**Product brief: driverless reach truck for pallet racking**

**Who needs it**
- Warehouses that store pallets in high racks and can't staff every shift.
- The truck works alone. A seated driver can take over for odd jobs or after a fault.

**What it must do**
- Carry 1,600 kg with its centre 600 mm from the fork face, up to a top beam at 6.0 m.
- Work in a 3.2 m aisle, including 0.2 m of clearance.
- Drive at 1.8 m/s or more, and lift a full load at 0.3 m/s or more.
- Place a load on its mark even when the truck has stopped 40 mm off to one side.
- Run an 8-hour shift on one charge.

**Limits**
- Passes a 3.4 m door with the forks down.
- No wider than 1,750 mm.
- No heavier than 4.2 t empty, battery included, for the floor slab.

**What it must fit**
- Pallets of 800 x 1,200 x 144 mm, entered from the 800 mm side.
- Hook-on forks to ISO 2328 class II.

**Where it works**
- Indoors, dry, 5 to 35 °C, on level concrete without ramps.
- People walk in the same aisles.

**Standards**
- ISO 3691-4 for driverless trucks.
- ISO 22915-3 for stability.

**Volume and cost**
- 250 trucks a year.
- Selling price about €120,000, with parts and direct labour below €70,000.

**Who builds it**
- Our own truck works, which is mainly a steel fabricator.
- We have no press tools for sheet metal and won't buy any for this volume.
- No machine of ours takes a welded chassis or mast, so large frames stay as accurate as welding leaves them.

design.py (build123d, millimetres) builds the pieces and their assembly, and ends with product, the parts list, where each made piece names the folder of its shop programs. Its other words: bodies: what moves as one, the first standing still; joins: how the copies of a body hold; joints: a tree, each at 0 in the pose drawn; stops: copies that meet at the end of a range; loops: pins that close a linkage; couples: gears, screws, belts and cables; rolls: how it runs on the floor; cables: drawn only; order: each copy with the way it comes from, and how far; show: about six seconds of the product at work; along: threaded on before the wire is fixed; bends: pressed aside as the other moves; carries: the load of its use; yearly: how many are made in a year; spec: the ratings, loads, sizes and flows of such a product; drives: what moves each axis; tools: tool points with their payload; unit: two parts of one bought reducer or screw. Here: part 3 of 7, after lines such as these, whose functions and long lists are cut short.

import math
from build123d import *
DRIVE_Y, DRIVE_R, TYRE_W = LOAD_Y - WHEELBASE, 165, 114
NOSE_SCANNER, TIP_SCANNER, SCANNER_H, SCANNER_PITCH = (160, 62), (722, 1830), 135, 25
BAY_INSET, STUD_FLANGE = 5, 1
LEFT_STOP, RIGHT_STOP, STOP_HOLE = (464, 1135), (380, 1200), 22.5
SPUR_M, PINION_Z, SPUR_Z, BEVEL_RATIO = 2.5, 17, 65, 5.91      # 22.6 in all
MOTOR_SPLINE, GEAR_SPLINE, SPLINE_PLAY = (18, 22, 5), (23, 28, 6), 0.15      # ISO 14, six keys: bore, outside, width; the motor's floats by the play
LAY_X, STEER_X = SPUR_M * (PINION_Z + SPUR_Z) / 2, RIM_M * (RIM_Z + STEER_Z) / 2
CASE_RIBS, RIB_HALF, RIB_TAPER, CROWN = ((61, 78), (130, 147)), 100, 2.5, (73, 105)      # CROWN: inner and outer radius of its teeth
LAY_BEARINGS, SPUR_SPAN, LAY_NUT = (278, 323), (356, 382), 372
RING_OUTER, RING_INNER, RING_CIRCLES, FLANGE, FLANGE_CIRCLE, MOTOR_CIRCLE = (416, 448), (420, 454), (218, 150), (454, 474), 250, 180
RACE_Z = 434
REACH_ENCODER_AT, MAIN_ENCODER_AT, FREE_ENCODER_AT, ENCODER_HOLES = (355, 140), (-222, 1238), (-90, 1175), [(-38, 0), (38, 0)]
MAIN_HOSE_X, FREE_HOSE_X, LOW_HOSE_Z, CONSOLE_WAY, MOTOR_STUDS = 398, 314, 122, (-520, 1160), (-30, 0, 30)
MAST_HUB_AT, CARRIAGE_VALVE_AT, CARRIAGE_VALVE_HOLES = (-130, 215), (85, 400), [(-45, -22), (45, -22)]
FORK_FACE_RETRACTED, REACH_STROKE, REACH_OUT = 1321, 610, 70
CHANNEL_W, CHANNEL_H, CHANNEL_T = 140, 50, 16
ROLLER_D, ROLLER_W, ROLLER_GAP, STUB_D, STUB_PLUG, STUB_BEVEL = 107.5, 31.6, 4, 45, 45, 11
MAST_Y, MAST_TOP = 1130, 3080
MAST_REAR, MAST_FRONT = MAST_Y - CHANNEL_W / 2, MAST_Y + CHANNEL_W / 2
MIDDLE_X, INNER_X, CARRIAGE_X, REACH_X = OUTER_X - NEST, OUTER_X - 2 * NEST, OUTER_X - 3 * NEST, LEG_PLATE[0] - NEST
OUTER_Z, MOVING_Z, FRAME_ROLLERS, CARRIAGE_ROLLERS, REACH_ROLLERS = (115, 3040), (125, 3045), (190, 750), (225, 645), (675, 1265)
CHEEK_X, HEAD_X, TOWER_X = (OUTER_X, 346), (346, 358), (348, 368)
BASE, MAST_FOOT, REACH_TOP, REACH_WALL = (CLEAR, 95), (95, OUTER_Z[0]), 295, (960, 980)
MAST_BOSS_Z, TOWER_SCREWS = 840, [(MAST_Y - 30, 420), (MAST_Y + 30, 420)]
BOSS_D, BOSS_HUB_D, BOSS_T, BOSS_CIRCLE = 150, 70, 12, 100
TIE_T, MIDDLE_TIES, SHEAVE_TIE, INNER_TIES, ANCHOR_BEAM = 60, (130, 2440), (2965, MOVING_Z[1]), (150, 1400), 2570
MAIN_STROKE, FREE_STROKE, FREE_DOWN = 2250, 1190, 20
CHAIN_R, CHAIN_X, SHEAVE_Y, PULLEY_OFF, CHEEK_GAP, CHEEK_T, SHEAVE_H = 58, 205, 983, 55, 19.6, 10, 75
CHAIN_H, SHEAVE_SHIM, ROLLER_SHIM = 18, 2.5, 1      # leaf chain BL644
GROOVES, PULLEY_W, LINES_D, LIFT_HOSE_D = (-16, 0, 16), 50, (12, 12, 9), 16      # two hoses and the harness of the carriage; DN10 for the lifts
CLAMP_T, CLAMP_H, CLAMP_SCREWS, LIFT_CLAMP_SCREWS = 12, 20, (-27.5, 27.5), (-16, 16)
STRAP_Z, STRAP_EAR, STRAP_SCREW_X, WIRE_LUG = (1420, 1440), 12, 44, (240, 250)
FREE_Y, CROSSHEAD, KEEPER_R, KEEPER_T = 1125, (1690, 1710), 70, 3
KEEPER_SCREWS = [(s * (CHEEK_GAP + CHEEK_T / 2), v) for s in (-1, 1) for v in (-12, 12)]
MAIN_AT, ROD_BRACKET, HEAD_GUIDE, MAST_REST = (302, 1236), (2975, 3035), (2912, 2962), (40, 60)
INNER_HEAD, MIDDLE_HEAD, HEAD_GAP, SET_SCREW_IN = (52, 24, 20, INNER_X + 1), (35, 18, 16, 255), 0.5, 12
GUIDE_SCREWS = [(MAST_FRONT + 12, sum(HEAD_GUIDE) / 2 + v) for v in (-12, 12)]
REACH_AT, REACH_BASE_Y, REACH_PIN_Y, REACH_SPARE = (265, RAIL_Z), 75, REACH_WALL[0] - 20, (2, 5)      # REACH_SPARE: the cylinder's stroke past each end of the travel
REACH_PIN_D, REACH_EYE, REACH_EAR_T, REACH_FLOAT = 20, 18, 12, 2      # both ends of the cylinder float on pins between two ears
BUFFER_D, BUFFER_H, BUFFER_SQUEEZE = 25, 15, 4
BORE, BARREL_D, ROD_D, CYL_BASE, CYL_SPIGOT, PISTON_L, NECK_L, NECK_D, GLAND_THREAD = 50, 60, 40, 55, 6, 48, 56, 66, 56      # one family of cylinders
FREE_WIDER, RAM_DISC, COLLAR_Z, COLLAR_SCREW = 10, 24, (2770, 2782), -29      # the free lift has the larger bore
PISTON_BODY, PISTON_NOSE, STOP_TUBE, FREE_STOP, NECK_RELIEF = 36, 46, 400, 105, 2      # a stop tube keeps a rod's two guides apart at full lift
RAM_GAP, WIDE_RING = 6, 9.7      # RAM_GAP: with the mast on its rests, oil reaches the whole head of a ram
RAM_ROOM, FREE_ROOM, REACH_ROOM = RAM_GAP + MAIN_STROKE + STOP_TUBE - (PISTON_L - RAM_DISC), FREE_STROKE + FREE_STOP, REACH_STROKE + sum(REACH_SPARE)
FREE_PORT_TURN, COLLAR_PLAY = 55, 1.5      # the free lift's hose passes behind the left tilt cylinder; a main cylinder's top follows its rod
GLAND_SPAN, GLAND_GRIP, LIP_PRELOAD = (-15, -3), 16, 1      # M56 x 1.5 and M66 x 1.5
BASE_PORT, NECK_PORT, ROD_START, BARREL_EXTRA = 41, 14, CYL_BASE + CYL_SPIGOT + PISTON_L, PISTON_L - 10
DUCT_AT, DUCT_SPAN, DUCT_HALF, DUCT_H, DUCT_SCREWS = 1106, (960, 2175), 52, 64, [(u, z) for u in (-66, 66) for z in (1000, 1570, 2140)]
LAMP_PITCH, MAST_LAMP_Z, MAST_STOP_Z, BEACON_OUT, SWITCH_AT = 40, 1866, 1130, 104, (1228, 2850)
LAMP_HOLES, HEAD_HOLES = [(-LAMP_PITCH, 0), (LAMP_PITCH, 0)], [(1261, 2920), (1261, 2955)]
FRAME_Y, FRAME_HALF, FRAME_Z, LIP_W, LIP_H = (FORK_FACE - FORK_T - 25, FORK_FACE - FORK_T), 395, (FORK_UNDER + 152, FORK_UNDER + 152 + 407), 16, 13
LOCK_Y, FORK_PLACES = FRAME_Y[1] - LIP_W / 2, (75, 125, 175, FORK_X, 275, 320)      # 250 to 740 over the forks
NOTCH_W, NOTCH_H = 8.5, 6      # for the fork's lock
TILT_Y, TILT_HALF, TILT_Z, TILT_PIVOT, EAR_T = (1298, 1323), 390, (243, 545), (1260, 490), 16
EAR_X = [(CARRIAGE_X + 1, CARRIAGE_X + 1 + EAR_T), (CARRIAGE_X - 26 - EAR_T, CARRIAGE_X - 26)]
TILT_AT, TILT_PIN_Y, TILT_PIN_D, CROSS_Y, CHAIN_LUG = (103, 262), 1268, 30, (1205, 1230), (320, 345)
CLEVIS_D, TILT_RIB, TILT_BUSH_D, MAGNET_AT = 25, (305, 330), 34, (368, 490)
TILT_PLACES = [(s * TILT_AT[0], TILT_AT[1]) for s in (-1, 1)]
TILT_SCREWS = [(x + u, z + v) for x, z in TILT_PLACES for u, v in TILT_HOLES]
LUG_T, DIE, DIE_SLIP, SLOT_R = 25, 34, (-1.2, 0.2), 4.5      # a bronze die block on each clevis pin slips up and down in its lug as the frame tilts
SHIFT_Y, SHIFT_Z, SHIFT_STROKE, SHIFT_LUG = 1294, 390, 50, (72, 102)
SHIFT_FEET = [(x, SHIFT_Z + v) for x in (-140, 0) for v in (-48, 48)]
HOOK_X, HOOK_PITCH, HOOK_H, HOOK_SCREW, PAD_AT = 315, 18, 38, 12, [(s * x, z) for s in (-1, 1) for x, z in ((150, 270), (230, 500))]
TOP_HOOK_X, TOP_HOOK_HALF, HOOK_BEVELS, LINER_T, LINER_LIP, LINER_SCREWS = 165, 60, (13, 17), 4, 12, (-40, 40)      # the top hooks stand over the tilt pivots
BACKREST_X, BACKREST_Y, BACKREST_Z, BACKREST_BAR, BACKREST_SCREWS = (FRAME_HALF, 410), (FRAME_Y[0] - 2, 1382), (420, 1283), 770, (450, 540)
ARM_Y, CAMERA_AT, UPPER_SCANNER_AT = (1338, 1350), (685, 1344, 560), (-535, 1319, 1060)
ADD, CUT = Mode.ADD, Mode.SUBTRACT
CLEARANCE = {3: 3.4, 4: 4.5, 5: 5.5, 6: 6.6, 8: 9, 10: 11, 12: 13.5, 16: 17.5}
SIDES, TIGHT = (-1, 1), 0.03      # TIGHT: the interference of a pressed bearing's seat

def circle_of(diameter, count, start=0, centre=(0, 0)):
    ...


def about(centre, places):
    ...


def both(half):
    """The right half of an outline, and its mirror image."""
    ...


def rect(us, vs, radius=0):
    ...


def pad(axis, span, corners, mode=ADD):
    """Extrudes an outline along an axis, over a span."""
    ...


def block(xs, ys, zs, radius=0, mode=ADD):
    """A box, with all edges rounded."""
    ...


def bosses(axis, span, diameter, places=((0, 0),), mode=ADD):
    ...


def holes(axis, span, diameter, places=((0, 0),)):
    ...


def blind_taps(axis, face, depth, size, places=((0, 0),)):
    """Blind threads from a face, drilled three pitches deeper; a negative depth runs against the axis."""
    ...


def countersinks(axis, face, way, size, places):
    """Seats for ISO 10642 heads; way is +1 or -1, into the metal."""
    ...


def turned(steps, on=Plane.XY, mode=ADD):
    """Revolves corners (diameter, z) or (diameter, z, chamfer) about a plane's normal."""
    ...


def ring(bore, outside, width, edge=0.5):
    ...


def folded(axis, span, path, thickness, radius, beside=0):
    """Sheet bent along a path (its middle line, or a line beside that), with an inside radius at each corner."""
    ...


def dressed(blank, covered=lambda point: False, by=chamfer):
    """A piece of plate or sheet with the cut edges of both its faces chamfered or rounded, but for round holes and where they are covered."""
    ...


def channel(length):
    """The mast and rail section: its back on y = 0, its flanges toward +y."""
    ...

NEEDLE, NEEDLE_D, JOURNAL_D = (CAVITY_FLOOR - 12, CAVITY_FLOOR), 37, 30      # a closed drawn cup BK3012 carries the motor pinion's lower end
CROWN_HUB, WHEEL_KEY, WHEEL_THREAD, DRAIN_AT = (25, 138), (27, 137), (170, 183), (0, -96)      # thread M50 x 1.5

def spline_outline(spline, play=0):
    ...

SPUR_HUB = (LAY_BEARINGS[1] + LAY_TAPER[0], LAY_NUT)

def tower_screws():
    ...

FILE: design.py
def make_mast_shim():
    """Between mast and tower; it is cut in several thicknesses and chosen to fill the gap."""
    with BuildPart() as p:
        span = (0, TOWER_X[0] - CHEEK_X[1])
        pad("x", span, rect((MAST_Y - 65, MAST_Y + 65), (TOWER_SCREWS[0][1] - 30, MAST_BOSS_Z + 70), 30))
        holes("x", span, CLEARANCE[16], tower_screws())
    return p.part


def make_mast_boss():
    with BuildPart() as p:
        turned([(CLEARANCE[16], 0), (BOSS_D, 0), (BOSS_D, BOSS_T, 3), (BOSS_HUB_D, BOSS_T), (BOSS_HUB_D, 2 * BOSS_T, 3), (36, 2 * BOSS_T, 1), (36, BOSS_T), (CLEARANCE[16], BOSS_T)])
        holes("z", (0, BOSS_T), CLEARANCE[16], circle_of(BOSS_CIRCLE, 3, 90))
    return p.part


# ==== Mast ======================================================================================
def make_outer_upright():
    with BuildPart() as p:
        channel(OUTER_Z[1] - OUTER_Z[0])
        holes("y", (0, CHANNEL_T), 16, [(y - MAST_Y, z - OUTER_Z[0]) for y, z in tower_screws()])
    return p.part


def make_moving_upright():
    """The middle and the inner frame share it."""
    with BuildPart() as p:
        channel(MOVING_Z[1] - MOVING_Z[0])
        holes("y", (0, CHANNEL_T), STUB_PLUG, [(0, z - MOVING_Z[0]) for z in FRAME_ROLLERS])
    return p.part


def cut_mast_cheek():
    """The flat side of the outer frame; it shields the main cylinder."""
    with BuildPart() as p:
        span = (0, CHEEK_X[1] - CHEEK_X[0])
        pad("x", span, rect((1030, 1258), OUTER_Z))
        holes("x", span, 16, tower_screws())      # tapped together with the upright
        holes("x", span, CLEARANCE[6], [(MAIN_AT[1] + COLLAR_SCREW, sum(COLLAR_Z) / 2)])
        holes("x", span, 26, [(MAIN_AT[1], MAST_FOOT[1] + BASE_PORT)])      # for the main cylinder's hose
        holes("x", span, 6, about((DUCT_AT, 0), DUCT_SCREWS))
        holes("x", span, CLEARANCE[8], GUIDE_SCREWS)
    return p.part


def make_mast_cheek():
    return dressed(cut_mast_cheek())


def cut_mast_head():
    with BuildPart() as p:
        span = (0, HEAD_X[1] - HEAD_X[0])
        pad("x", span, [(1270, 2800), (1270, MAST_TOP, 90), (850, MAST_TOP, 20), (808, 3040, 20), (875, 2570, 30), (1045, 2510), (1045, 2800)])
        holes("x", span, 20, [(955, 3045)])      # lifting eye
        holes("x", span, 5, about(SWITCH_AT, [(-22, 0), (8, 0)]))
        holes("x", span, 6, HEAD_HOLES)
        holes("x", span, 15, GUIDE_SCREWS)      # the screws' heads lie in them
    return p.part


def make_mast_head():
    return dressed(cut_mast_head())


def cut_mast_foot():
    with BuildPart() as p:
        half = CHEEK_X[1] - 0.2      # its two heels find the reach wall
        pad("z", MAST_FOOT, both([(270, 1030, 10), (290, REACH_WALL[1]), (half, REACH_WALL[1]), (half, 1270, 5)]))
        holes("z", MAST_FOOT, CLEARANCE[12], [(s * MAIN_AT[0], MAIN_AT[1]) for s in SIDES])
        holes("z", MAST_FOOT, 6, about(MAIN_ENCODER_AT, ENCODER_HOLES))
    return p.part


def make_mast_foot():
    return dressed(cut_mast_foot())


def make_mast_rest():
    """The middle frame comes down on it."""
    with BuildPart() as p:
        block((0, MAST_REST[0]), (MAST_Y - MAST_REST[1] / 2, MAST_Y + MAST_REST[1] / 2), (MAST_FOOT[1], MOVING_Z[0]))
    return p.part


def head_roller_y(roller):
    return MAST_FRONT + HEAD_GAP + roller[0] / 2


def head_roller_seat(roller, half):
    """The bore for a head roller's stud, and the thread for its set screw from above or below."""
    (_, _, stud, face), y = roller, head_roller_y(roller)
    holes("x", (face, face + 1.25 * stud + 1), stud, [(y, 0)])
    holes("z", (-half, half), 8, [(face + SET_SCREW_IN, y)])


def make_head_guide():
    """Round a main ram, on the mast's cheek: it carries the roller that guides the middle frame's top."""
    with BuildPart() as p:
        half, face, back, front = (HEAD_GUIDE[1] - HEAD_GUIDE[0]) / 2, MIDDLE_HEAD[3], MAST_FRONT + 3, MAIN_AT[1] + 33
        pad("z", (-half, half), [(face, back), (CHEEK_X[0], back, 4), (CHEEK_X[0], front, 8), (face + 28, front, 20), (face, MAIN_AT[1])])
        holes("z", (-half, half), ROD_D + 6, [MAIN_AT])
        head_roller_seat(MIDDLE_HEAD, half)
        blind_taps("x", CHEEK_X[0], -19, 8, about((0, -sum(HEAD_GUIDE) / 2), GUIDE_SCREWS))
    return p.part


BEAM_WALL, BEAM_R = 5, 8


def make_head_beam():
    with BuildPart() as p:
        span = (-HEAD_X[0], HEAD_X[0])
        pad("x", span, rect((-25, 25), (-45, 45), BEAM_R))
        pad("x", span, rect((BEAM_WALL - 25, 25 - BEAM_WALL), (BEAM_WALL - 45, 45 - BEAM_WALL), BEAM_R - BEAM_WALL), CUT)
    return p.part


def cut_anchor_beam():
    """The lower beam of the mast head; the main chains start from its ears, and the hoses are clamped to its face."""
    with BuildPart() as p:
        y = SHEAVE_Y - CHAIN_R
        pad("z", (0, TIE_T), both([(HEAD_X[0], 875), (HEAD_X[0], y + 24), (CHAIN_X - 18, y + 24, 8), (CHAIN_X - 18, y - CLAMP_T)]))
        holes("z", (0, TIE_T), CLEARANCE[16], [(s * CHAIN_X, y) for s in SIDES])
        blind_taps("y", y - CLAMP_T, -14, 6, [(s * (CHAIN_X - PULLEY_OFF) + u, TIE_T / 2) for s, screws in zip(SIDES, (LIFT_CLAMP_SCREWS, CLAMP_SCREWS)) for u in screws])
    return p.part


def make_anchor_beam():
    return dressed(cut_anchor_beam())


def hose_clamp(lines, screws):
    """Half of a clamp: y = 0 is the parting. Its seats are a little under the lines, to squeeze them."""
    with BuildPart() as p:
        span = (-CLAMP_H / 2, CLAMP_H / 2)
        pad("z", span, rect((screws[0] - 9, screws[1] + 9), (-CLAMP_T, 0)))
        for u, diameter in lines:
            holes("z", span, diameter - 0.4, [(u, 0)])
        holes("y", (-CLAMP_T, 0), CLEARANCE[6], [(u, 0) for u in screws])
    return p.part


def make_hose_clamp():
    return hose_clamp(zip(GROOVES, LINES_D), CLAMP_SCREWS)


def make_lift_hose_clamp():
    return hose_clamp([(0, LIFT_HOSE_D)], LIFT_CLAMP_SCREWS)


def cut_middle_tie():
    with BuildPart() as p:
        web = MIDDLE_X - CHANNEL_H
        pad("z", (0, TIE_T), both([(MIDDLE_X - 30, 988, 25), (MIDDLE_X - 4, 1030, 25), (MIDDLE_X - 4, MAST_REAR), (web + 4, MAST_REAR), (web + 4, 1013, 8)]))
    return p.part


def make_middle_tie():
    return dressed(cut_middle_tie())


def cut_sheave_tie():
    """The middle frame's top tie. Its ears cover the sheaves' cheeks, which are welded to it all round."""
    with BuildPart() as p:
        back, face, tips = SHEAVE_Y - 40, SHEAVE_Y + 40, MIDDLE_X - CHANNEL_H + 2
        pad("z", SHEAVE_TIE, both([(CHAIN_X - 70, back + 25, 20), (CHAIN_X - 45, back, 20), (CHAIN_X + 50, back, 20), (MIDDLE_X - 2, SHEAVE_Y + 15, 30), (MIDDLE_X - 2, MAST_REAR),
                                   (tips, MAST_REAR), (tips, face, 8), (CHAIN_X - 40, face, 10), (CHAIN_X - 55, face - 15, 10)]))
    return p.part


def make_sheave_tie():
    return dressed(cut_sheave_tie())


def make_wire_lug():
    """It takes the wire of the main lift's encoder, low on the middle frame."""
    with BuildPart() as p:
        (x, y), tips = MAIN_ENCODER_AT, CHANNEL_H - MIDDLE_X
        pad("z", WIRE_LUG, [(tips - 28, MAST_FRONT), (tips, MAST_FRONT), (x + 8, y - 12, 6), (x + 8, y + 10, 6), (x - 14, y + 10, 6)])
    return p.part


TIE_EDGE = MAST_REAR + CHANNEL_T - 4      # the ties end short of the carriage rollers' track

def make_inner_foot():
    """The inner frame's bottom tie: seat for the free-lift cylinder, ears for the main chains."""
    with BuildPart() as p:
        y, tips = SHEAVE_Y + CHAIN_R, INNER_X - CHANNEL_H
        relief = [(tips + 8, MAST_REAR), (tips - 2, MAST_REAR - 2, 2), (tips, MAST_REAR + 8)]      # clears the upright's edge
        pad("z", (0, TIE_T), both([(INNER_X - 2, 1018, 8), (INNER_X - 2, MAST_REAR), *relief, (tips, TIE_EDGE), (145, TIE_EDGE, 10), (130, 1084, 10), (38, 1084, 10), (38, FREE_Y + 35, 20)]))
        holes("z", (0, TIE_T), CLEARANCE[16], [(s * CHAIN_X, y) for s in SIDES])
        holes("z", (0, TIE_T), CLEARANCE[12], [(0, FREE_Y)])
    return p.part


INNER_TIE_BACK = 1044


def cut_inner_tie():
    """With its strap it holds the free-lift cylinder; it anchors that chain, and the hoses are clamped to its back."""
    with BuildPart() as p:
        tips, horn, back = INNER_X - CHANNEL_H, STRAP_SCREW_X + 8, MAST_REAR - 6      # its ends are bevelled, and welded through from behind
        pad("z", (0, TIE_T), both([(100, INNER_TIE_BACK, 10), (110, back, 15), (tips - 12, back), (tips, back + 12), (tips, TIE_EDGE), (145, TIE_EDGE, 15), (85, 1092, 15), (horn, 1092, 6), (horn, FREE_Y)]))
        holes("z", (0, TIE_T), BARREL_D + FREE_WIDER, [(0, FREE_Y)])
        holes("z", (0, TIE_T), CLEARANCE[16], [(0, FREE_Y - CHAIN_R)])
        blind_taps("y", INNER_TIE_BACK, 14, 6, [(PULLEY_OFF + u, TIE_T / 2) for u in CLAMP_SCREWS])
        blind_taps("y", FREE_Y, -14, 6, [(s * STRAP_SCREW_X, sum(STRAP_Z) / 2 - INNER_TIES[1]) for s in SIDES])
    return p.part


def make_inner_tie():
    return dressed(cut_inner_tie())


def make_cylinder_strap():
    """About the free-lift cylinder's axis. A gap to the tie lets its screws squeeze the barrel."""
    with BuildPart() as p:
        half = STRAP_SCREW_X + 8
        bosses("z", STRAP_Z, BARREL_D + FREE_WIDER + 10)
        block((-half, half), (0, STRAP_EAR), STRAP_Z)
        block((-half, half), (-half, 0.5), STRAP_Z, mode=CUT)
        holes("z", STRAP_Z, BARREL_D + FREE_WIDER)
        holes("y", (0, STRAP_EAR), CLEARANCE[6], [(s * STRAP_SCREW_X, sum(STRAP_Z) / 2) for s in SIDES])
    return p.part


def cut_inner_cap():
    with BuildPart() as p:
        pad("z", (0, 20), both([(INNER_X, MAST_REAR, 5), (INNER_X, MAST_FRONT, 5), (120, MAST_FRONT + 25, 100)]))
    return p.part


def make_inner_cap():
    return dressed(cut_inner_cap())


def make_rod_bracket():
    """A main ram lifts the middle frame by it, and it carries the roller that guides the inner frame's top. Its foot is bevelled for the weld."""
    with BuildPart() as p:
        (x, y), half, face, bevel = MAIN_AT, (ROD_BRACKET[1] - ROD_BRACKET[0]) / 2, INNER_HEAD[3], 11
        pad("z", (-half, half), [(face, MAST_FRONT + bevel), (face + bevel, MAST_FRONT), (MIDDLE_X - bevel, MAST_FRONT), (MIDDLE_X, MAST_FRONT + bevel),
                                 (x + 30, MAST_FRONT + bevel, 5), (x + 30, y + 30, 20), (face, y + 30, 20)])
        holes("z", (-half, half), CLEARANCE[12], [MAIN_AT])
        head_roller_seat(INNER_HEAD, half)
    return p.part


def make_sheave_cheek():
    """About the sheave's pin."""
    with BuildPart() as p:
        pad("x", (0, CHEEK_T), both([(30, -SHEAVE_H), (30, 30, 29)]))
        holes("x", (0, CHEEK_T), 30.3)
    return p.part


def make_crosshead_cheek():
    """About the sheave's pin."""
    with BuildPart() as p:
        pad("x", (0, CHEEK_T), both([(30, -SHEAVE_H), (30, KEEPER_R - 15), (22, KEEPER_R)]))
        holes("x", (0, CHEEK_T), 30.3)
        blind_taps("z", KEEPER_R, -12, 5, [(CHEEK_T / 2, v) for _, v in KEEPER_SCREWS[:2]])
    return p.part


def make_chain_keeper():
    """Over the free lift's sheave and pulley, about their pin: a slack chain or hose can't climb a rim under it."""
    with BuildPart() as p:
        z = KEEPER_R + KEEPER_T / 2
        y, wing = z * math.tan(math.radians(22.5)), 45 * math.sin(math.radians(45))
        folded("x", (-CHEEK_GAP - CHEEK_T - 2, PULLEY_OFF + PULLEY_W / 2 + 2), both([(y + wing, z - wing), (y, z)]), KEEPER_T, 3)
        holes("z", (KEEPER_R, KEEPER_R + KEEPER_T), CLEARANCE[5], KEEPER_SCREWS)
    return p.part


def make_crosshead():
    with BuildPart() as p:
        pad("z", (0, CROSSHEAD[1] - CROSSHEAD[0]), rect((-40, 40), (-36, 36), 6))
        holes("z", (0, 20), CLEARANCE[12])
    return p.part


SHEAVE_BORE, SHEAVE_CORNER = 55 - TIGHT, 1      # seat for a bearing SL04 5006, and the radius at the foot of each flange


def make_chain_sheave():
    """For a leaf chain BL644, whose plates run on its hardened tread."""
    with BuildPart() as p:
        root, rim, half, track = 2 * CHAIN_R - CHAIN_H, 2 * CHAIN_R + 4, 19, 16.2
        turned([(SHEAVE_BORE, -half, 0.5), (rim, -half, 1), (rim, -track), (root, -track), (root, track), (rim, track), (rim, half, 1), (SHEAVE_BORE, half, 0.5)])
        fillet(p.edges().filter_by(GeomType.CIRCLE).filter_by(lambda edge: math.isclose(edge.radius, root / 2)), SHEAVE_CORNER)
    return p.part


def pulley(grooves, line):
    with BuildPart() as p:
        root, rim, half, lane = 2 * CHAIN_R - line, 2 * CHAIN_R + 12, PULLEY_W / 2, line / 2 + 0.25
        turned([(30.3, -half, 0.5), (rim, -half, 0.5), *[(d, u + v) for u in grooves for d, v in ((rim, -lane), (root, -lane), (root, lane), (rim, lane))], (rim, half, 0.5), (30.3, half, 0.5)])
    return p.part


def make_hose_pulley():
    return pulley(GROOVES, 13)


def make_lift_hose_pulley():
    return pulley((0,), LIFT_HOSE_D + 1)


def grooved_pin(diameter, grip, groove, width):
    """A pin with a DIN 471 groove beyond each end of its grip."""
    a, b = grip
    turned([(0, a - width - 3), (diameter, a - width - 3, 0.8), (diameter, a - width), (groove, a - width), (groove, a), (diameter, a),
            (diameter, b), (groove, b), (groove, b + width), (diameter, b + width), (diameter, b + width + 3, 0.8), (0, b + width + 3)])


SHEAVE_GRIP, TILT_GRIP, CLEVIS_GRIP = (-CHEEK_GAP - CHEEK_T - 0.3, PULLEY_OFF + PULLEY_W / 2 + 0.5), (EAR_X[1][0] - 0.4, EAR_X[0][1] + 0.4), (-24.3, 24.3)
ANCHOR_GRIP, ROD_GRIP = ((-half, half) for half in (d / 2 + REACH_FLOAT + REACH_EAR_T + 0.5 for d in (BARREL_D, ROD_D)))


def make_sheave_pin():
    with BuildPart() as p:
        grooved_pin(30, SHEAVE_GRIP, 28.6, 1.6)
    return p.part


def make_anchor_pin():
    with BuildPart() as p:
        grooved_pin(REACH_PIN_D - 0.1, ANCHOR_GRIP, 19, 1.3)
    return p.part


def make_rod_pin():
    with BuildPart() as p:
        grooved_pin(REACH_PIN_D - 0.1, ROD_GRIP, 19, 1.3)
    return p.part


def cut_mast_duct():
    """z is out from the mast's side; y runs up."""
    with BuildPart() as p:
        folded("y", DUCT_SPAN, both([(DUCT_HALF + 24, 1), (DUCT_HALF, 1), (DUCT_HALF, DUCT_H - 1)]), 2, 2)
        holes("z", (DUCT_H - 2, DUCT_H), 16, [(0, MAST_LAMP_Z)])
        holes("z", (0, 2), CLEARANCE[6], DUCT_SCREWS)
        holes("z", (DUCT_H - 2, DUCT_H), STOP_HOLE, [(0, MAST_STOP_Z)])
        holes("z", (DUCT_H - 2, DUCT_H), CLEARANCE[4], about((0, MAST_LAMP_Z), LAMP_HOLES))
    return p.part


def make_mast_duct():
    return dressed(cut_mast_duct())


def make_beacon_shelf():
    with BuildPart() as p:
        pad("y", (DUCT_SPAN[1], DUCT_SPAN[1] + 4), both([(DUCT_HALF + 3, 2), (DUCT_HALF + 3, BEACON_OUT + 45, 30)]))
        holes("y", (DUCT_SPAN[1], DUCT_SPAN[1] + 4), CLEARANCE[6], [(0, BEACON_OUT)])
        holes("y", (DUCT_SPAN[1], DUCT_SPAN[1] + 4), 24, [(0, 25)])
    return p.part


# ==== Cylinders: rod 40, bore 50 (free lift 60), each from z = 0 at its base =========
# Their ports take taper threads M12 x 1.5, at the free lift's base M16 x 1.5 (DIN 3852 form C), made tight with sealant.
def barrel_length(stroke):
    return stroke + BARREL_EXTRA


def neck_height(stroke):
    return CYL_BASE + barrel_length(stroke) - 6


def barrel(stroke, wider=0):
    """Honed tube, H8."""
    bosses("z", (0, barrel_length(stroke)), BARREL_D + wider)
    holes("z", (0, barrel_length(stroke)), BORE + wider)


def piston_rod(length, eye=False):
    bosses("z", (0, length), ROD_D)
    blind_taps("z", 0, 26, 12)
    if eye:
        holes("y", (-ROD_D, ROD_D), REACH_PIN_D, [(0, length - REACH_EYE)])
    else:
        blind_taps("z", length, -26, 12)


FREE_BASE = INNER_TIES[0] + TIE_T


def make_main_cylinder_barrel():
    with BuildPart() as p:
        barrel(RAM_ROOM)
    return p.part


def make_free_lift_cylinder_barrel():
    with BuildPart() as p:
        barrel(FREE_ROOM, FREE_WIDER)
    return p.part


def make_reach_cylinder_barrel():
    with BuildPart() as p:
        barrel(REACH_ROOM)
    return p.part


def make_main_cylinder_rod():
    with BuildPart() as p:
        piston_rod(ROD_BRACKET[0] - MAST_FOOT[1] - ROD_START - RAM_GAP)
    return p.part


def make_free_lift_cylinder_rod():
    with BuildPart() as p:
        piston_rod(CROSSHEAD[0] - FREE_BASE - ROD_START - FREE_DOWN)
    return p.part


def make_reach_cylinder_rod():
    with BuildPart() as p:
        piston_rod(REACH_PIN_Y + REACH_EYE - REACH_BASE_Y - ROD_START - REACH_SPARE[0] - REACH_OUT, eye=True)
    return p.part


def cylinder_base(wider, port, past=0, eye=False):
    outside, spigot, top = BARREL_D + wider, BORE + wider - 0.2, CYL_BASE + CYL_SPIGOT
    turned([(0, 0), (outside, 0, 1), (outside, CYL_BASE), (spigot, CYL_BASE), (spigot, top, 1), (0, top)])
    if eye:
        holes("y", (-outside, outside), REACH_PIN_D, [(0, REACH_EYE)])
    else:
        blind_taps("z", 0, 23, 12)
    holes("z", (BASE_PORT - 6, top), 10)
    holes("x", (-past, outside), port - 1.5, [(0, BASE_PORT)])
    holes("x", (outside / 2 - 18, outside), port, [(0, BASE_PORT)])


def make_cylinder_base():
    with BuildPart() as p:
        cylinder_base(0, 12)
    return p.part


def make_free_lift_cylinder_base():
    with BuildPart() as p:
        cylinder_base(FREE_WIDER, 16, past=6)
    return p.part


def make_reach_cylinder_base():
    with BuildPart() as p:
        cylinder_base(0, 12, eye=True)
    return p.part


def cylinder_neck(wider):
    """Its bore is relieved, so that a seal passes the port untouched, and leads into the barrel by a cone."""
    socket, outside, thread, bore, barrel_bore = (d + wider for d in (BARREL_D + 0.3, NECK_D, GLAND_THREAD, BORE + NECK_RELIEF + 0.1, BORE + 0.1))
    turned([(socket, 0), (outside, 0), (outside, NECK_L, 0.5), (thread, NECK_L), (thread, NECK_L - 20), (bore, NECK_L - 20, 0.6), (bore, 8), (barrel_bore, 6), (socket, 6)])
    holes("x", (0, outside), 12, [(0, NECK_PORT)])      # port


def make_cylinder_neck():
    with BuildPart() as p:
        cylinder_neck(0)
    return p.part


def make_free_lift_cylinder_neck():
    with BuildPart() as p:
        cylinder_neck(FREE_WIDER)
    return p.part


def gland(wider):
    """z from the neck's top."""
    nose, relief, thread, head = (d + wider for d in (BORE + NECK_RELIEF, GLAND_THREAD - 3, GLAND_THREAD, NECK_D - 1))
    bore, guide, seal, wiper, (start, end) = ROD_D + 0.3, ROD_D + 3, ROD_D + 8, ROD_D + 6, GLAND_SPAN
    turned([(bore, -34, 0.5), (nose, -34, 1), (nose, -30), (nose - 3.8, -30), (nose - 3.8, -26.6), (nose, -26.6), (nose, -19), (relief, -19), (relief, start), (thread, start, 1), (thread, end),
            (relief, end), (relief, 0), (head, 0), (head, 12, 1), (bore, 12, 0.5), (bore, 9), (wiper, 9), (wiper, 5), (bore, 5), (bore, -6), (seal, -6), (seal, -12), (bore, -12),
            (bore, -17), (guide, -17), (guide, -27), (bore, -27)])
    holes("z", (6, 12), 5, circle_of(thread, 2))      # for a pin spanner


def make_gland():
    with BuildPart() as p:
        gland(0)
    return p.part


def make_free_lift_gland():
    with BuildPart() as p:
        gland(FREE_WIDER)
    return p.part


PISTON_GROOVES, FREE_GROOVES = ((14, 20), (24, 30)), ((22, 28), (5, 15))      # for the seal, and for the guide ring


def piston(wider, spans):
    """It runs on its guide ring, which its nose keeps in the honed tube; an O-ring in its top seals the screw against the rod's end."""
    d, seal, guide = (BORE + wider - less for less in (0.4, 8, 3))
    grooves = [corner for (low, high), root in sorted(zip(spans, (seal, guide))) for corner in ((d, low), (root, low), (root, high), (d, high))]
    turned([(19, 0, 0.5), (d, 0, 1), *grooves, (d, PISTON_BODY, 1), (PISTON_NOSE, PISTON_BODY), (PISTON_NOSE, PISTON_L, 0.5),
            (17, PISTON_L), (17, PISTON_L - 1.5), (12.5, PISTON_L - 1.5), (12.5, 13), (19, 13)])


def make_piston():
    with BuildPart() as p:
        piston(0, PISTON_GROOVES)
    return p.part


def make_free_lift_piston():
    with BuildPart() as p:
        piston(FREE_WIDER, FREE_GROOVES)
    return p.part


def make_free_lift_stop_tube():
    """Pressed on the piston's nose, down to its shoulder."""
    with BuildPart() as p:
        ring(PISTON_NOSE - 0.06, BORE + FREE_WIDER - 4, PISTON_L - PISTON_BODY + FREE_STOP)
    return p.part


def make_ram_head():
    """The main cylinders are rams: oil passes this head, which only guides the rod and carries the stop tube."""
    with BuildPart() as p:
        d, guide = BORE - 0.4, BORE - 3
        turned([(19, 0, 0.5), (d, 0, 1), (d, 9), (guide, 9), (guide, 15), (d, 15), (d, RAM_DISC, 1), (26, RAM_DISC), (26, PISTON_L), (12.5, PISTON_L), (12.5, 13), (19, 13)])
        holes("z", (0, RAM_DISC), 6, circle_of(34, 4))
    return p.part


def make_stop_tube():
    with BuildPart() as p:
        span = (RAM_DISC, RAM_DISC + STOP_TUBE)
        bosses("z", span, BORE - 3)
        holes("z", span, ROD_D + 1)
        holes("x", (-BORE, BORE), 10, [(0, (RAM_DISC + PISTON_L) / 2)])      # for the oil
    return p.part


def make_cylinder_collar():
    """It steadies the top of a main cylinder against the mast's cheek; about the cylinder's axis."""
    with BuildPart() as p:
        half, cheek, upright = (COLLAR_Z[1] - COLLAR_Z[0]) / 2, CHEEK_X[0] - MAIN_AT[0], MAST_FRONT - MAIN_AT[1]
        pad("z", (-half, half), [(-10, upright), (cheek, upright), (cheek, 22), (22, 37, 10), (-37, 37, 36), (-37, -18, 10)])
        holes("z", (-half, half), BARREL_D + 2 * COLLAR_PLAY)
        blind_taps("x", cheek, -14, 6, [(COLLAR_SCREW, 0)])
    return p.part


# ==== Fork carriage =============================================================================
def cut_carriage_side():
    with BuildPart() as p:
        y, z = TILT_PIVOT
        pad("x", (0, 25), [(1088, 178, 20), (CROSS_Y[1] + 8, 178, 10), (CROSS_Y[1] + 8, z - 70, 40), (y + 30, z - 30, 30), (y + 30, z + 35, 30), (CROSS_Y[1] + 8, z + 35, 15),
                           (CROSS_Y[1] + 8, 695, 20), (1088, 695, 20)])
        holes("x", (0, 25), STUB_PLUG, [(MAST_Y, z) for z in CARRIAGE_ROLLERS])
        holes("x", (0, 25), TILT_BUSH_D, [TILT_PIVOT])
    return p.part


def make_carriage_side():
    return dressed(cut_carriage_side())


def cut_lower_cross_plate():
    with BuildPart() as p:
        pad("y", CROSS_Y, rect((25 - CARRIAGE_X, CARRIAGE_X - 25), (190, 395)))
        holes("y", CROSS_Y, 6, about(CARRIAGE_VALVE_AT, CARRIAGE_VALVE_HOLES))
        holes("y", CROSS_Y, 66, TILT_PLACES)
        holes("y", CROSS_Y, CLEARANCE[10], TILT_SCREWS)
    return p.part


def make_lower_cross_plate():
    return dressed(cut_lower_cross_plate())


def make_upper_cross_plate():
    with BuildPart() as p:
        pad("y", CROSS_Y, rect((25 - CARRIAGE_X, CARRIAGE_X - 25), (580, 670)))
    return p.part


def make_chain_lug():
    with BuildPart() as p:
        y = FREE_Y + CHAIN_R
        pad("z", CHAIN_LUG, [(-140, CROSS_Y[0]), (-140, y - 28, 8), (-52, y - 28, 10), (-36, y - 13, 10), (22, y - 13, 10), (26, CROSS_Y[0])])
        holes("z", CHAIN_LUG, 6, about(FREE_ENCODER_AT, ENCODER_HOLES))
        holes("z", CHAIN_LUG, CLEARANCE[16], [(0, y)])
    return p.part


def cut_tilt_plate():
    with BuildPart() as p:
        pad("y", TILT_Y, rect((-TILT_HALF, TILT_HALF), TILT_Z, 10))
        pad("y", TILT_Y, rect((-170, 175), (SHIFT_Z - 34, SHIFT_Z + 34), 13), CUT)
        holes("y", TILT_Y, 10, SHIFT_FEET)
        holes("y", TILT_Y, 20, PAD_AT)
        holes("y", TILT_Y, 6, [(s * MAGNET_AT[0], MAGNET_AT[1]) for s in SIDES])
    return p.part


def make_tilt_plate():
    return dressed(cut_tilt_plate())


def make_tilt_ear():
    with BuildPart() as p:
        y, z = TILT_PIVOT
        pad("x", (0, EAR_T), [(TILT_Y[0], z - 35), (TILT_Y[0], z + 35), (y - 32, z + 35, 30), (y - 32, z - 35, 30)])
        holes("x", (0, EAR_T), TILT_PIN_D, [TILT_PIVOT])
    return p.part


def make_tilt_cheek():
    """The outer ear of a pivot, drawn down as a rib past the plate's window."""
    with BuildPart() as p:
        y, z = TILT_PIVOT
        pad("x", (0, EAR_T), [(TILT_Y[0], TILT_Z[0]), (TILT_Y[0], z + 35), (y - 32, z + 35, 30), (y - 32, z - 30, 60), (TILT_Y[0] - 45, TILT_RIB[0] - 5, 20), (TILT_Y[0] - 15, TILT_Z[0])])
        holes("x", (0, EAR_T), TILT_PIN_D, [TILT_PIVOT])
    return p.part


def make_tilt_rib():
    with BuildPart() as p:
        block((-EAR_X[0][0], EAR_X[0][0]), (TILT_Y[0] - 40, TILT_Y[0]), TILT_RIB)
    return p.part


LUG_SPAN = (-LUG_T / 2, LUG_T / 2)
LUG_SLOT = (TILT_PIN_Y - DIE / 2 - 0.04, TILT_PIN_Y + DIE / 2 + 0.04), tuple(TILT_AT[1] + slip + s * (DIE / 2 + SLOT_R) for s, slip in zip(SIDES, DIE_SLIP))


def make_tilt_lug():
    with BuildPart() as p:
        y, z = TILT_PIN_Y, TILT_AT[1]
        pad("x", LUG_SPAN, [(TILT_Y[0], TILT_Z[0]), (TILT_Y[0], TILT_RIB[0]), (y - 10, TILT_RIB[0]), (y - 27, z + 28, 15), (y - 27, z - 33, 12), (y + 27, z - 33, 10)])
        pad("x", LUG_SPAN, rect(*LUG_SLOT, SLOT_R), CUT)
        holes("z", (z - 33, z), 6, [(0, y)])      # for a grease nipple
    return p.part


def make_die_block():
    with BuildPart() as p:
        pad("z", LUG_SPAN, rect((-DIE / 2, DIE / 2), (-DIE / 2, DIE / 2)))
        holes("z", LUG_SPAN, CLEVIS_D)
        holes("y", (-DIE / 2, 0), 4, [(0, 0)])      # for the grease
    return p.part


def make_tilt_pin():
    with BuildPart() as p:
        grooved_pin(TILT_PIN_D - 0.06, TILT_GRIP, 28.6, 1.6)
    return p.part


def make_clevis_pin():
    with BuildPart() as p:
        grooved_pin(CLEVIS_D - 0.06, CLEVIS_GRIP, 23.9, 1.3)
    return p.part


def hook_screws():
    return [(s * HOOK_X + u, TILT_Z[0] - 0.5 - HOOK_SCREW) for s in SIDES for u in (-HOOK_PITCH, HOOK_PITCH)]


def fork_notches():
    """Open fore and aft, so that a fork's hook bears and its lock only locates."""
    for x in (s * x for s in SIDES for x in FORK_PLACES):
        block((x - NOTCH_W / 2, x + NOTCH_W / 2), FRAME_Y, (FRAME_Z[1] - NOTCH_H, FRAME_Z[1]), mode=CUT)


def cut_fork_frame():
    """The 16 mm lips of an ISO 2328 class II bar are milled from the solid."""
    with BuildPart() as p:
        pad("y", FRAME_Y, rect((-FRAME_HALF, FRAME_HALF), FRAME_Z))
        for edge, way in zip(FRAME_Z, (1, -1)):
            block((-FRAME_HALF, FRAME_HALF), (FRAME_Y[0], FRAME_Y[1] - LIP_W), (edge, edge + way * LIP_H), mode=CUT)
        fork_notches()
        pad("y", FRAME_Y, rect((-190, 50), (310, 470), 30), CUT)
        holes("y", FRAME_Y, CLEARANCE[12], hook_screws())
        countersinks("y", FRAME_Y[1], -1, 12, hook_screws())
        for s in SIDES:
            blind_taps("x", s * FRAME_HALF, -s * 24, 12, [(sum(FRAME_Y) / 2, z) for z in BACKREST_SCREWS])
    return p.part


def make_fork_frame():
    return dressed(cut_fork_frame())


def make_shift_hook():
    """It keeps the fork frame from lifting off the tilt plate: y from the frame's back, z from the plate's lower edge."""
    with BuildPart() as p:
        back = TILT_Y[0] - FRAME_Y[0] - 0.7
        pad("x", (-35, 35), [(0, 0), (0, HOOK_H), (back - 11.3, HOOK_H), (back - 11.3, -15), (back, -15), (back, 0)])
        blind_taps("y", 0, -24, 12, [(u, HOOK_SCREW) for u in (-HOOK_PITCH, HOOK_PITCH)])
    return p.part


LINER_MIDDLE, LINER_SINK, GREASE_Y = TILT_Y[0] + 7.5, 0.7, TILT_Y[0] + 5


def make_top_hook():
    """It carries the load on its liner. Its two bevels are welded through to the fork frame."""
    with BuildPart() as p:
        back, under, top, lip = TILT_Y[0] - LINER_T, TILT_Z[1] + LINER_T, TILT_Z[1] + HOOK_H, TILT_Z[1] - LINER_LIP
        root, (low, high) = FRAME_Y[0], HOOK_BEVELS
        pad("x", (-TOP_HOOK_HALF, TOP_HOOK_HALF), [(root - low, under), (root, under + low), (root, top - high), (root - high, top), (back - 14, top), (back - 14, lip), (back, lip), (back, under)])
        blind_taps("z", under, 14, 5, [(u, LINER_MIDDLE) for u in LINER_SCREWS])
        holes("z", (under, top), 5, [(0, GREASE_Y)])
        holes("z", (top - 10, top), 6, [(0, GREASE_Y)])      # for a grease nipple
    return p.part


def make_hook_liner():
    """It slides, greased, on the top edge and the back of the tilt plate, which are dressed and left bare."""
    with BuildPart() as p:
        back, face, edge, screws = TILT_Y[0], FRAME_Y[0] - HOOK_BEVELS[0], TILT_Z[1], [(u, LINER_MIDDLE) for u in LINER_SCREWS]
        pad("x", (-TOP_HOOK_HALF, TOP_HOOK_HALF), [(face, edge), (face, edge + LINER_T), (back - LINER_T, edge + LINER_T), (back - LINER_T, edge - LINER_LIP), (back - 0.1, edge - LINER_LIP), (back - 0.1, edge)])
        holes("z", (edge, edge + LINER_T), CLEARANCE[5], screws)
        countersinks("z", edge, 1, 5 + LINER_SINK / 1.12, screws)      # the heads lie under its face
        holes("z", (edge, edge + LINER_T), 6, [(0, GREASE_Y)])
    return p.part


def make_shift_lug():
    """On the fork frame's back; the sideshift cylinder's rod is screwed to it."""
    with BuildPart() as p:
        block(SHIFT_LUG, (SHIFT_Y - 18, FRAME_Y[0]), (SHIFT_Z - 19, SHIFT_Z + 19))
        holes("x", SHIFT_LUG, CLEARANCE[16], [(SHIFT_Y, SHIFT_Z)])
    return p.part


def make_slide_pad():
    with BuildPart() as p:
        turned([(0, -15), (20.08, -15, 1), (20.08, 0), (50, 0), (50, 2.9, 0.5), (0, 2.9)])
    return p.part


def cut_backrest_post():
    with BuildPart() as p:
        span, (low, top) = (0, BACKREST_X[1] - BACKREST_X[0]), BACKREST_Z
        pad("x", span, [(BACKREST_Y[0], low, 10), (BACKREST_Y[1] - 20, low, 10), (BACKREST_Y[1], low + 70, 20), (BACKREST_Y[1], top), (BACKREST_Y[0] + 14, top), (BACKREST_Y[0], 640, 50)])
        holes("x", span, CLEARANCE[12], [(sum(FRAME_Y) / 2, z) for z in BACKREST_SCREWS])
    return p.part


def make_backrest_post():
    return dressed(cut_backrest_post())


LOAD_CAMERA_X, CONTROL_BOX_X = -130, 262


def make_backrest_top():
    with BuildPart() as p:
        block((-FRAME_HALF, FRAME_HALF), (1340, 1380), (0, 10))
    return p.part


def make_backrest_gusset():
    with BuildPart() as p:
        pad("y", (-4, 4), [(0, 0), (75, 0), (75, -8), (8, -75), (0, -75)])
    return p.part


def make_backrest_bar():
    with BuildPart() as p:
        block((-FRAME_HALF, FRAME_HALF), (1330, 1380), (0, 10))
        holes("z", (0, 10), CLEARANCE[5], [(LOAD_CAMERA_X + u, 1355) for u in (-25, 25)] + [(CONTROL_BOX_X + u, 1355) for u in (-90, 90)])
    return p.part


def make_backrest_rod():
    with BuildPart() as p:
        block((-5, 5), (1345, 1375), (0, BACKREST_Z[1] - BACKREST_BAR - 20))
    return p.part


ARM_SPAN = [y - sum(ARM_Y) / 2 for y in ARM_Y]


def lattice(foot, high, reach, bays):
    """A truss from the backrest's post: a lower chord, a slanting upper chord and leaning struts."""
    x0, span, bar = BACKREST_X[1], ARM_SPAN, 15
    slope = (high - foot - 2 * bar) / (reach - 25 - x0)
    pad("y", span, [(x0, foot), (reach, foot), (reach, foot + 2 * bar, 5), (reach - 25, foot + 2 * bar), (x0, high)])
    under = lambda x: high - slope * (x - x0) - bar * math.hypot(1, slope)
    for a, b in bays:
        lean = [0.35 * (under(x0 + x) - foot - bar) for x in (a, b)]
        pad("y", span, [(x0 + a + lean[0], foot + bar, 2), (x0 + b + lean[1], foot + bar, 2), (x0 + b, under(x0 + b), 2), (x0 + a, under(x0 + a), 2)], CUT)


def make_camera_arm():
    with BuildPart() as p:
        lattice(CAMERA_AT[2] + 5, 725, CAMERA_AT[0] + 10, [(14, 55), (68, 115), (128, 185)])
    return p.part


def make_scanner_arm():
    with BuildPart() as p:
        foot, reach = UPPER_SCANNER_AT[2] + 5, 615
        lattice(foot, 1175, reach, [(14, 48), (62, 110)])
        pad("y", ARM_SPAN, [(reach - 15, foot), (reach - 15, foot - 125, 5), (reach, foot - 125, 5), (reach, foot)])      # guard beside the scanner
    return p.part


def make_sensor_plate():
    with BuildPart() as p:
        pad("z", (0, 5), rect((-45, 45), (-45, 45), 10))
        holes("z", (0, 5), CLEARANCE[5], [(0, -SCANNER_PITCH), (0, SCANNER_PITCH)])
    return p.part


# ==== Bought parts ==============================================================================
def screw(kind, size, length):
    """ISO 4762 cap, ISO 7380 button or ISO 10642 countersunk screw."""
    with BuildPart() as p:
        tip = [(0, -length), (size, -length, 0.5)]
        if kind == "ISO4762":
            head = {3: 5.5, 4: 7, 5: 8.5, 6: 10, 8: 13, 10: 16, 12: 18, 16: 24}[size]
            turned(tip + [(size, 0), (head, 0), (head, size, size / 10), (0, size)])
            top, socket = size, 0.8 * size
        elif kind == "ISO7380":
            head = {5: 9.5, 6: 10.5, 8: 14}[size]
            turned(tip + [(size, 0), (head, 0), (head, 0.08 * size), (0.9 * head, 0.22 * size), (0.75 * size, 0.55 * size), (0, 0.55 * size)])
            top, socket = 0.55 * size, 0.6 * size
        else:
            turned(tip + [(size, -0.62 * size), (2.24 * size, 0), (0, 0)])
            top, socket = 0, 0.65 * size
        pad("z", (top - 0.45 * size, top), circle_of(socket * 1.155, 6), CUT)
    return p.part


def make_set_screw():
    """ISO 4026 M8 x 16."""
    with BuildPart() as p:
        turned([(0, -16), (8, -16, 1.25), (8, 0, 0.6), (0, 0)])
        pad("z", (-4, 0), circle_of(4 * 1.155, 6), CUT)
    return p.part


def make_draw_bolt():
    """ISO 4017 M16 x 70, threaded up to the head."""
    with BuildPart() as p:
        turned([(0, -70), (16, -70, 0.6), (16, 0), (0, 0)])
        pad("z", (0, 10), circle_of(24 * 1.1547, 6))
    return p.part


def plain_ring(bore, outside, width, edge=0.3):
    """A seal, by its catalogue sizes."""
    with BuildPart() as p:
        ring(bore, outside, width, edge)
    return p.part


def circlip(bore, outside, width):
    with BuildPart() as p:
        ring(bore, outside, width, 0.1)
        block((0, outside), (-bore / 10, bore / 10), (0, width), mode=CUT)
    return p.part


def grommet(hole, wall, bore=8):
    with BuildPart() as p:
        turned([(bore, -2), (hole + 3, -2, 0.8), (hole + 3, 0), (hole, 0), (hole, wall), (hole + 3, wall), (hole + 3, wall + 2, 0.8), (bore, wall + 2)])
    return p.part


def make_weld_stud():
    with BuildPart() as p:
        turned([(0, 0), (7.5, 0), (7.5, STUD_FLANGE), (6, STUD_FLANGE), (6, 12, 0.5), (0, 12)])
    return p.part


def guide_ring(bore, width=5.6):
    with BuildPart() as p:
        ring(bore - 3, bore, width, 0.1)
        block((0, bore), (-1.5, 1.5), (0, width), mode=CUT)
    return p.part


def bearing(bore, outside, width, cone=None, cup=None):
    """Inner and outer ring, which meet in a race. A taper bearing has its cone's back at z = 0, and its cup's at the far end."""
    middle, rings = (bore + outside) / 2, []
    for seat, gap, (low, high) in ((bore, -0.1, (0, cone or width)), (outside, 0.1, (width - (cup or width), width))):
        with BuildPart() as p:
            turned([(seat, low, 0.5), (middle + gap, low), (middle + gap, 0.3 * width), (middle + gap - 0.2 * width, width / 2), (middle + gap, 0.7 * width), (middle + gap, high), (seat, high, 0.5)])
        rings.append(p.part)
    return rings


def make_stop_plate():
    with BuildPart() as p:
        pad("z", (0, 1.5), rect((-42, 42), (-42, 42), 4))
        holes("z", (0, 1.5), STOP_HOLE)
    return p.part


def hex_nut(size, flats, height):
    with BuildPart() as p:
        pad("z", (0, height), circle_of(flats * 1.1547, 6))
        holes("z", (0, height), size)
    return p.part


def lock_nut(size):
    """ISO 7040, with a nylon insert."""
    flats, height, overall = {4: (7, 3.2, 5), 6: (10, 5.2, 7), 16: (24, 14.8, 19.6)}[size]
    with BuildPart() as p:
        add(hex_nut(size, flats, height))
        turned([(size, height), (0.94 * flats, height), (0.8 * flats, overall), (size, overall)])
    return p.part


def shaft_nut(size, outside, height):
    with BuildPart() as p:
        ring(size, outside, height, 1)
        for turn in range(0, 360, 90):      # for a hook spanner or a socket
            add(Rot(0, 0, turn) * Solid.make_box(5, 6, height, Plane(origin=(outside / 2 - 2.5, -3, 0))), mode=CUT)
    return p.part


def make_taper_plug():
    with BuildPart() as p:
        turned([(0, -7), (12, -7, 0.5), (12, 1), (0, 1)])
        pad("z", (-4, 1), circle_of(6 * 1.155, 6), CUT)
    return p.part


def o_ring(bore, cord):
    with BuildPart() as p:
        Torus((bore + cord) / 2, cord / 2)
    return p.part


def tyre(seat, outside, width):
    with BuildPart() as p:
        bore = seat - 0.09      # as sold, its steel band is 0.5 under the seat; drawn nearly as it lies when pressed on
        turned([(bore, -width / 2), (outside, 3 - width / 2, 6), (outside, width / 2 - 3, 6), (bore, width / 2)])
    return p.part

def make_roller():
    with BuildPart() as p:
        turned([(STUB_D, 0), (ROLLER_D, 0, 1.5), (ROLLER_D, ROLLER_W, 2), (66, ROLLER_W), (66, 23), (STUB_D, 23)])
    return p.part


def head_roller(diameter, width, stud):
    """Its stud points to -z; the roller stands 1 off the stud's axis, and a key turns it by its socket."""
    with BuildPart() as p:
        turned([(0, -1.25 * stud), (stud - 0.03, -1.25 * stud, 0.8), (stud - 0.03, 0), (stud + 8, 0), (stud + 8, 1), (0, 1)])
        turned([(0, 1), (diameter, 1, 1), (diameter, width + 1, 1), (0, width + 1)], Plane((0, 1, 0)))
        pad("z", (width - 5, width + 1), circle_of(8 * 1.155, 6, 0, (0, 1)), CUT)
    return p.part


def make_needle_bearing():
    with BuildPart() as p:
        (low, high), bore = NEEDLE, JOURNAL_D + 0.04
        turned([(0, low), (NEEDLE_D, low, 0.8), (NEEDLE_D, high, 0.5), (bore, high), (bore, low + 1), (0, low + 1)])
    return p.part


def make_buffer():
    with BuildPart() as p:
        turned([(0, -10), (6, -10, 0.5), (6, 0), (BUFFER_D, 0), (BUFFER_D, BUFFER_H, 1.5), (0, BUFFER_H)])
    return p.part


def make_dowel():
    with BuildPart() as p:
        turned([(0, 0), (8, 0, 0.8), (8, 24, 0.8), (0, 24)])
    return p.part


def make_wheel_key():
    with BuildPart() as p:
        pad("y", (19.5, 28.5), rect((-7, 7), WHEEL_KEY, 6.99))
    return p.part


def make_crown_wheel():
    with BuildPart() as p:
        cone = lambda r: LAY_X - r / BEVEL_RATIO - 0.4
        (low, high), (toe, heel) = CROWN_HUB, CROWN
        turned([(50, low), (72, low, 1), (72, 62), (2 * toe, 64), (2 * heel, 75, 1), (2 * heel, cone(heel)), (2 * toe, cone(toe)), (2 * toe - 6, 84), (72, 84), (72, high, 1), (50, high)])
        pad("z", CROWN_HUB, rect((-7, 7), (0, 28.8)), CUT)
    return p.part


LAY_THREAD = (LAY_NUT - 1, LAY_NUT + 12)      # M22 x 1.5


def make_bevel_pinion():
    with BuildPart() as p:
        (toe, heel), shoulder, seat = CROWN, LAY_BEARINGS[0] - 1, SPUR_HUB[0] - 0.5      # a shim on the shoulder sets the depth of the mesh
        turned([(0, DRIVE_R + toe), (2 * toe / BEVEL_RATIO, DRIVE_R + toe), (2 * heel / BEVEL_RATIO, DRIVE_R + heel), (35, DRIVE_R + heel + 2), (40, DRIVE_R + heel + 3), (40, shoulder), (30, shoulder),
                (30, seat), (22, seat), (22, LAY_THREAD[1], 1), (0, LAY_THREAD[1])])
        pad("z", (seat, LAY_THREAD[0]), spline_outline(GEAR_SPLINE, 0.02))
    return p.part


def make_end_cap():
    with BuildPart() as p:
        turned([(0, 6), (84, 6), (84, 0), (90, 0, 0.5), (90, 8, 0.5), (0, 8)])
    return p.part


def make_vent_plug():
    with BuildPart() as p:
        turned([(0, -6), (12, -6, 0.5), (12, 0), (16, 0), (16, 2, 0.5), (0, 2)])
    return p.part


def make_slewing_outer():
    with BuildPart() as p:
        turned([(186, RING_OUTER[0]), (250, RING_OUTER[0], 1), (250, RING_OUTER[1], 1), (186, RING_OUTER[1]), (186, RACE_Z + 6), (174, RACE_Z), (186, RACE_Z - 6)])
        holes("z", RING_OUTER, CLEARANCE[10], circle_of(RING_CIRCLES[0], 8, 22.5))
        holes("z", (RING_OUTER[1] - 11, RING_OUTER[1]), 17.5, circle_of(RING_CIRCLES[0], 8, 22.5))
    return p.part


def make_slewing_inner():
    with BuildPart() as p:
        turned([(120, RING_INNER[0], 1), (185.8, RING_INNER[0]), (185.8, RACE_Z - 6.05), (173.7, RACE_Z), (185.8, RACE_Z + 6.05), (185.8, RING_INNER[1]), (120, RING_INNER[1], 1)])
        holes("z", (RING_INNER[1] - 26, RING_INNER[1]), 10, circle_of(RING_CIRCLES[1], 8, 22.5))
    return p.part


def motor_body(diameter, low, high, circle, size, start=45):
    """An upright AC motor: foot flange, stator pack, vented end shield, tie rods and three terminals."""
    pack, shield = diameter - 30, high - 85
    turned([(0, low), (circle + 22, low), (circle + 22, low + 14, 2), (pack, low + 14), (pack, low + 70), (diameter - 10, low + 76), (diameter - 10, shield), (diameter, shield, 2), (diameter, high, 6), (0, high)])
    for place in circle_of(diameter - 6, 4, 0):
        bosses("z", (low + 76, shield), 8, [place])
    for k in range(20):
        out = Vector(1, 0, 0).rotate(Axis.Z, 18 * k + 9)
        add(Plane(out * (diameter / 2) + Vector(0, 0, shield + 45), x_dir=(0, 0, 1), z_dir=out) * Solid.make_box(44, 12, 14, Plane(origin=(-22, -6, -8))), mode=CUT)
    bosses("y", (diameter / 2 - 15, diameter / 2 + 22), 14, [(u, shield + 12) for u in MOTOR_STUDS])      # U, V, W
    block((-10, 10), (diameter / 2 - 8, diameter / 2 + 14), (high - 30, high - 10), 2)      # socket of the sensors
    holes("z", (low, low + 14), CLEARANCE[size], circle_of(circle, 4, start))
    holes("z", (low + 14, high), 2 * size + 1, circle_of(circle, 4, start))


MOTOR_Z, ROTOR_Z = (FLANGE[1] + 6, 815), (570, 720)


def make_traction_motor():
    with BuildPart() as p:
        motor_body(190, *MOTOR_Z, MOTOR_CIRCLE, 8)
        bosses("z", (FLANGE[1] + 1, MOTOR_Z[0]), 110)
        turned([(0, FLANGE[1]), (30.1, FLANGE[1]), (30.1, ROTOR_Z[0] - 0.2), (112, ROTOR_Z[0] - 0.2), (112, ROTOR_Z[1] + 0.2), (30.1, ROTOR_Z[1] + 0.2), (30.1, MOTOR_Z[1]), (0, MOTOR_Z[1])], mode=CUT)
        holes("z", (MOTOR_Z[1] - 16, MOTOR_Z[1]), 6, circle_of(132, 3, 30))
    return p.part
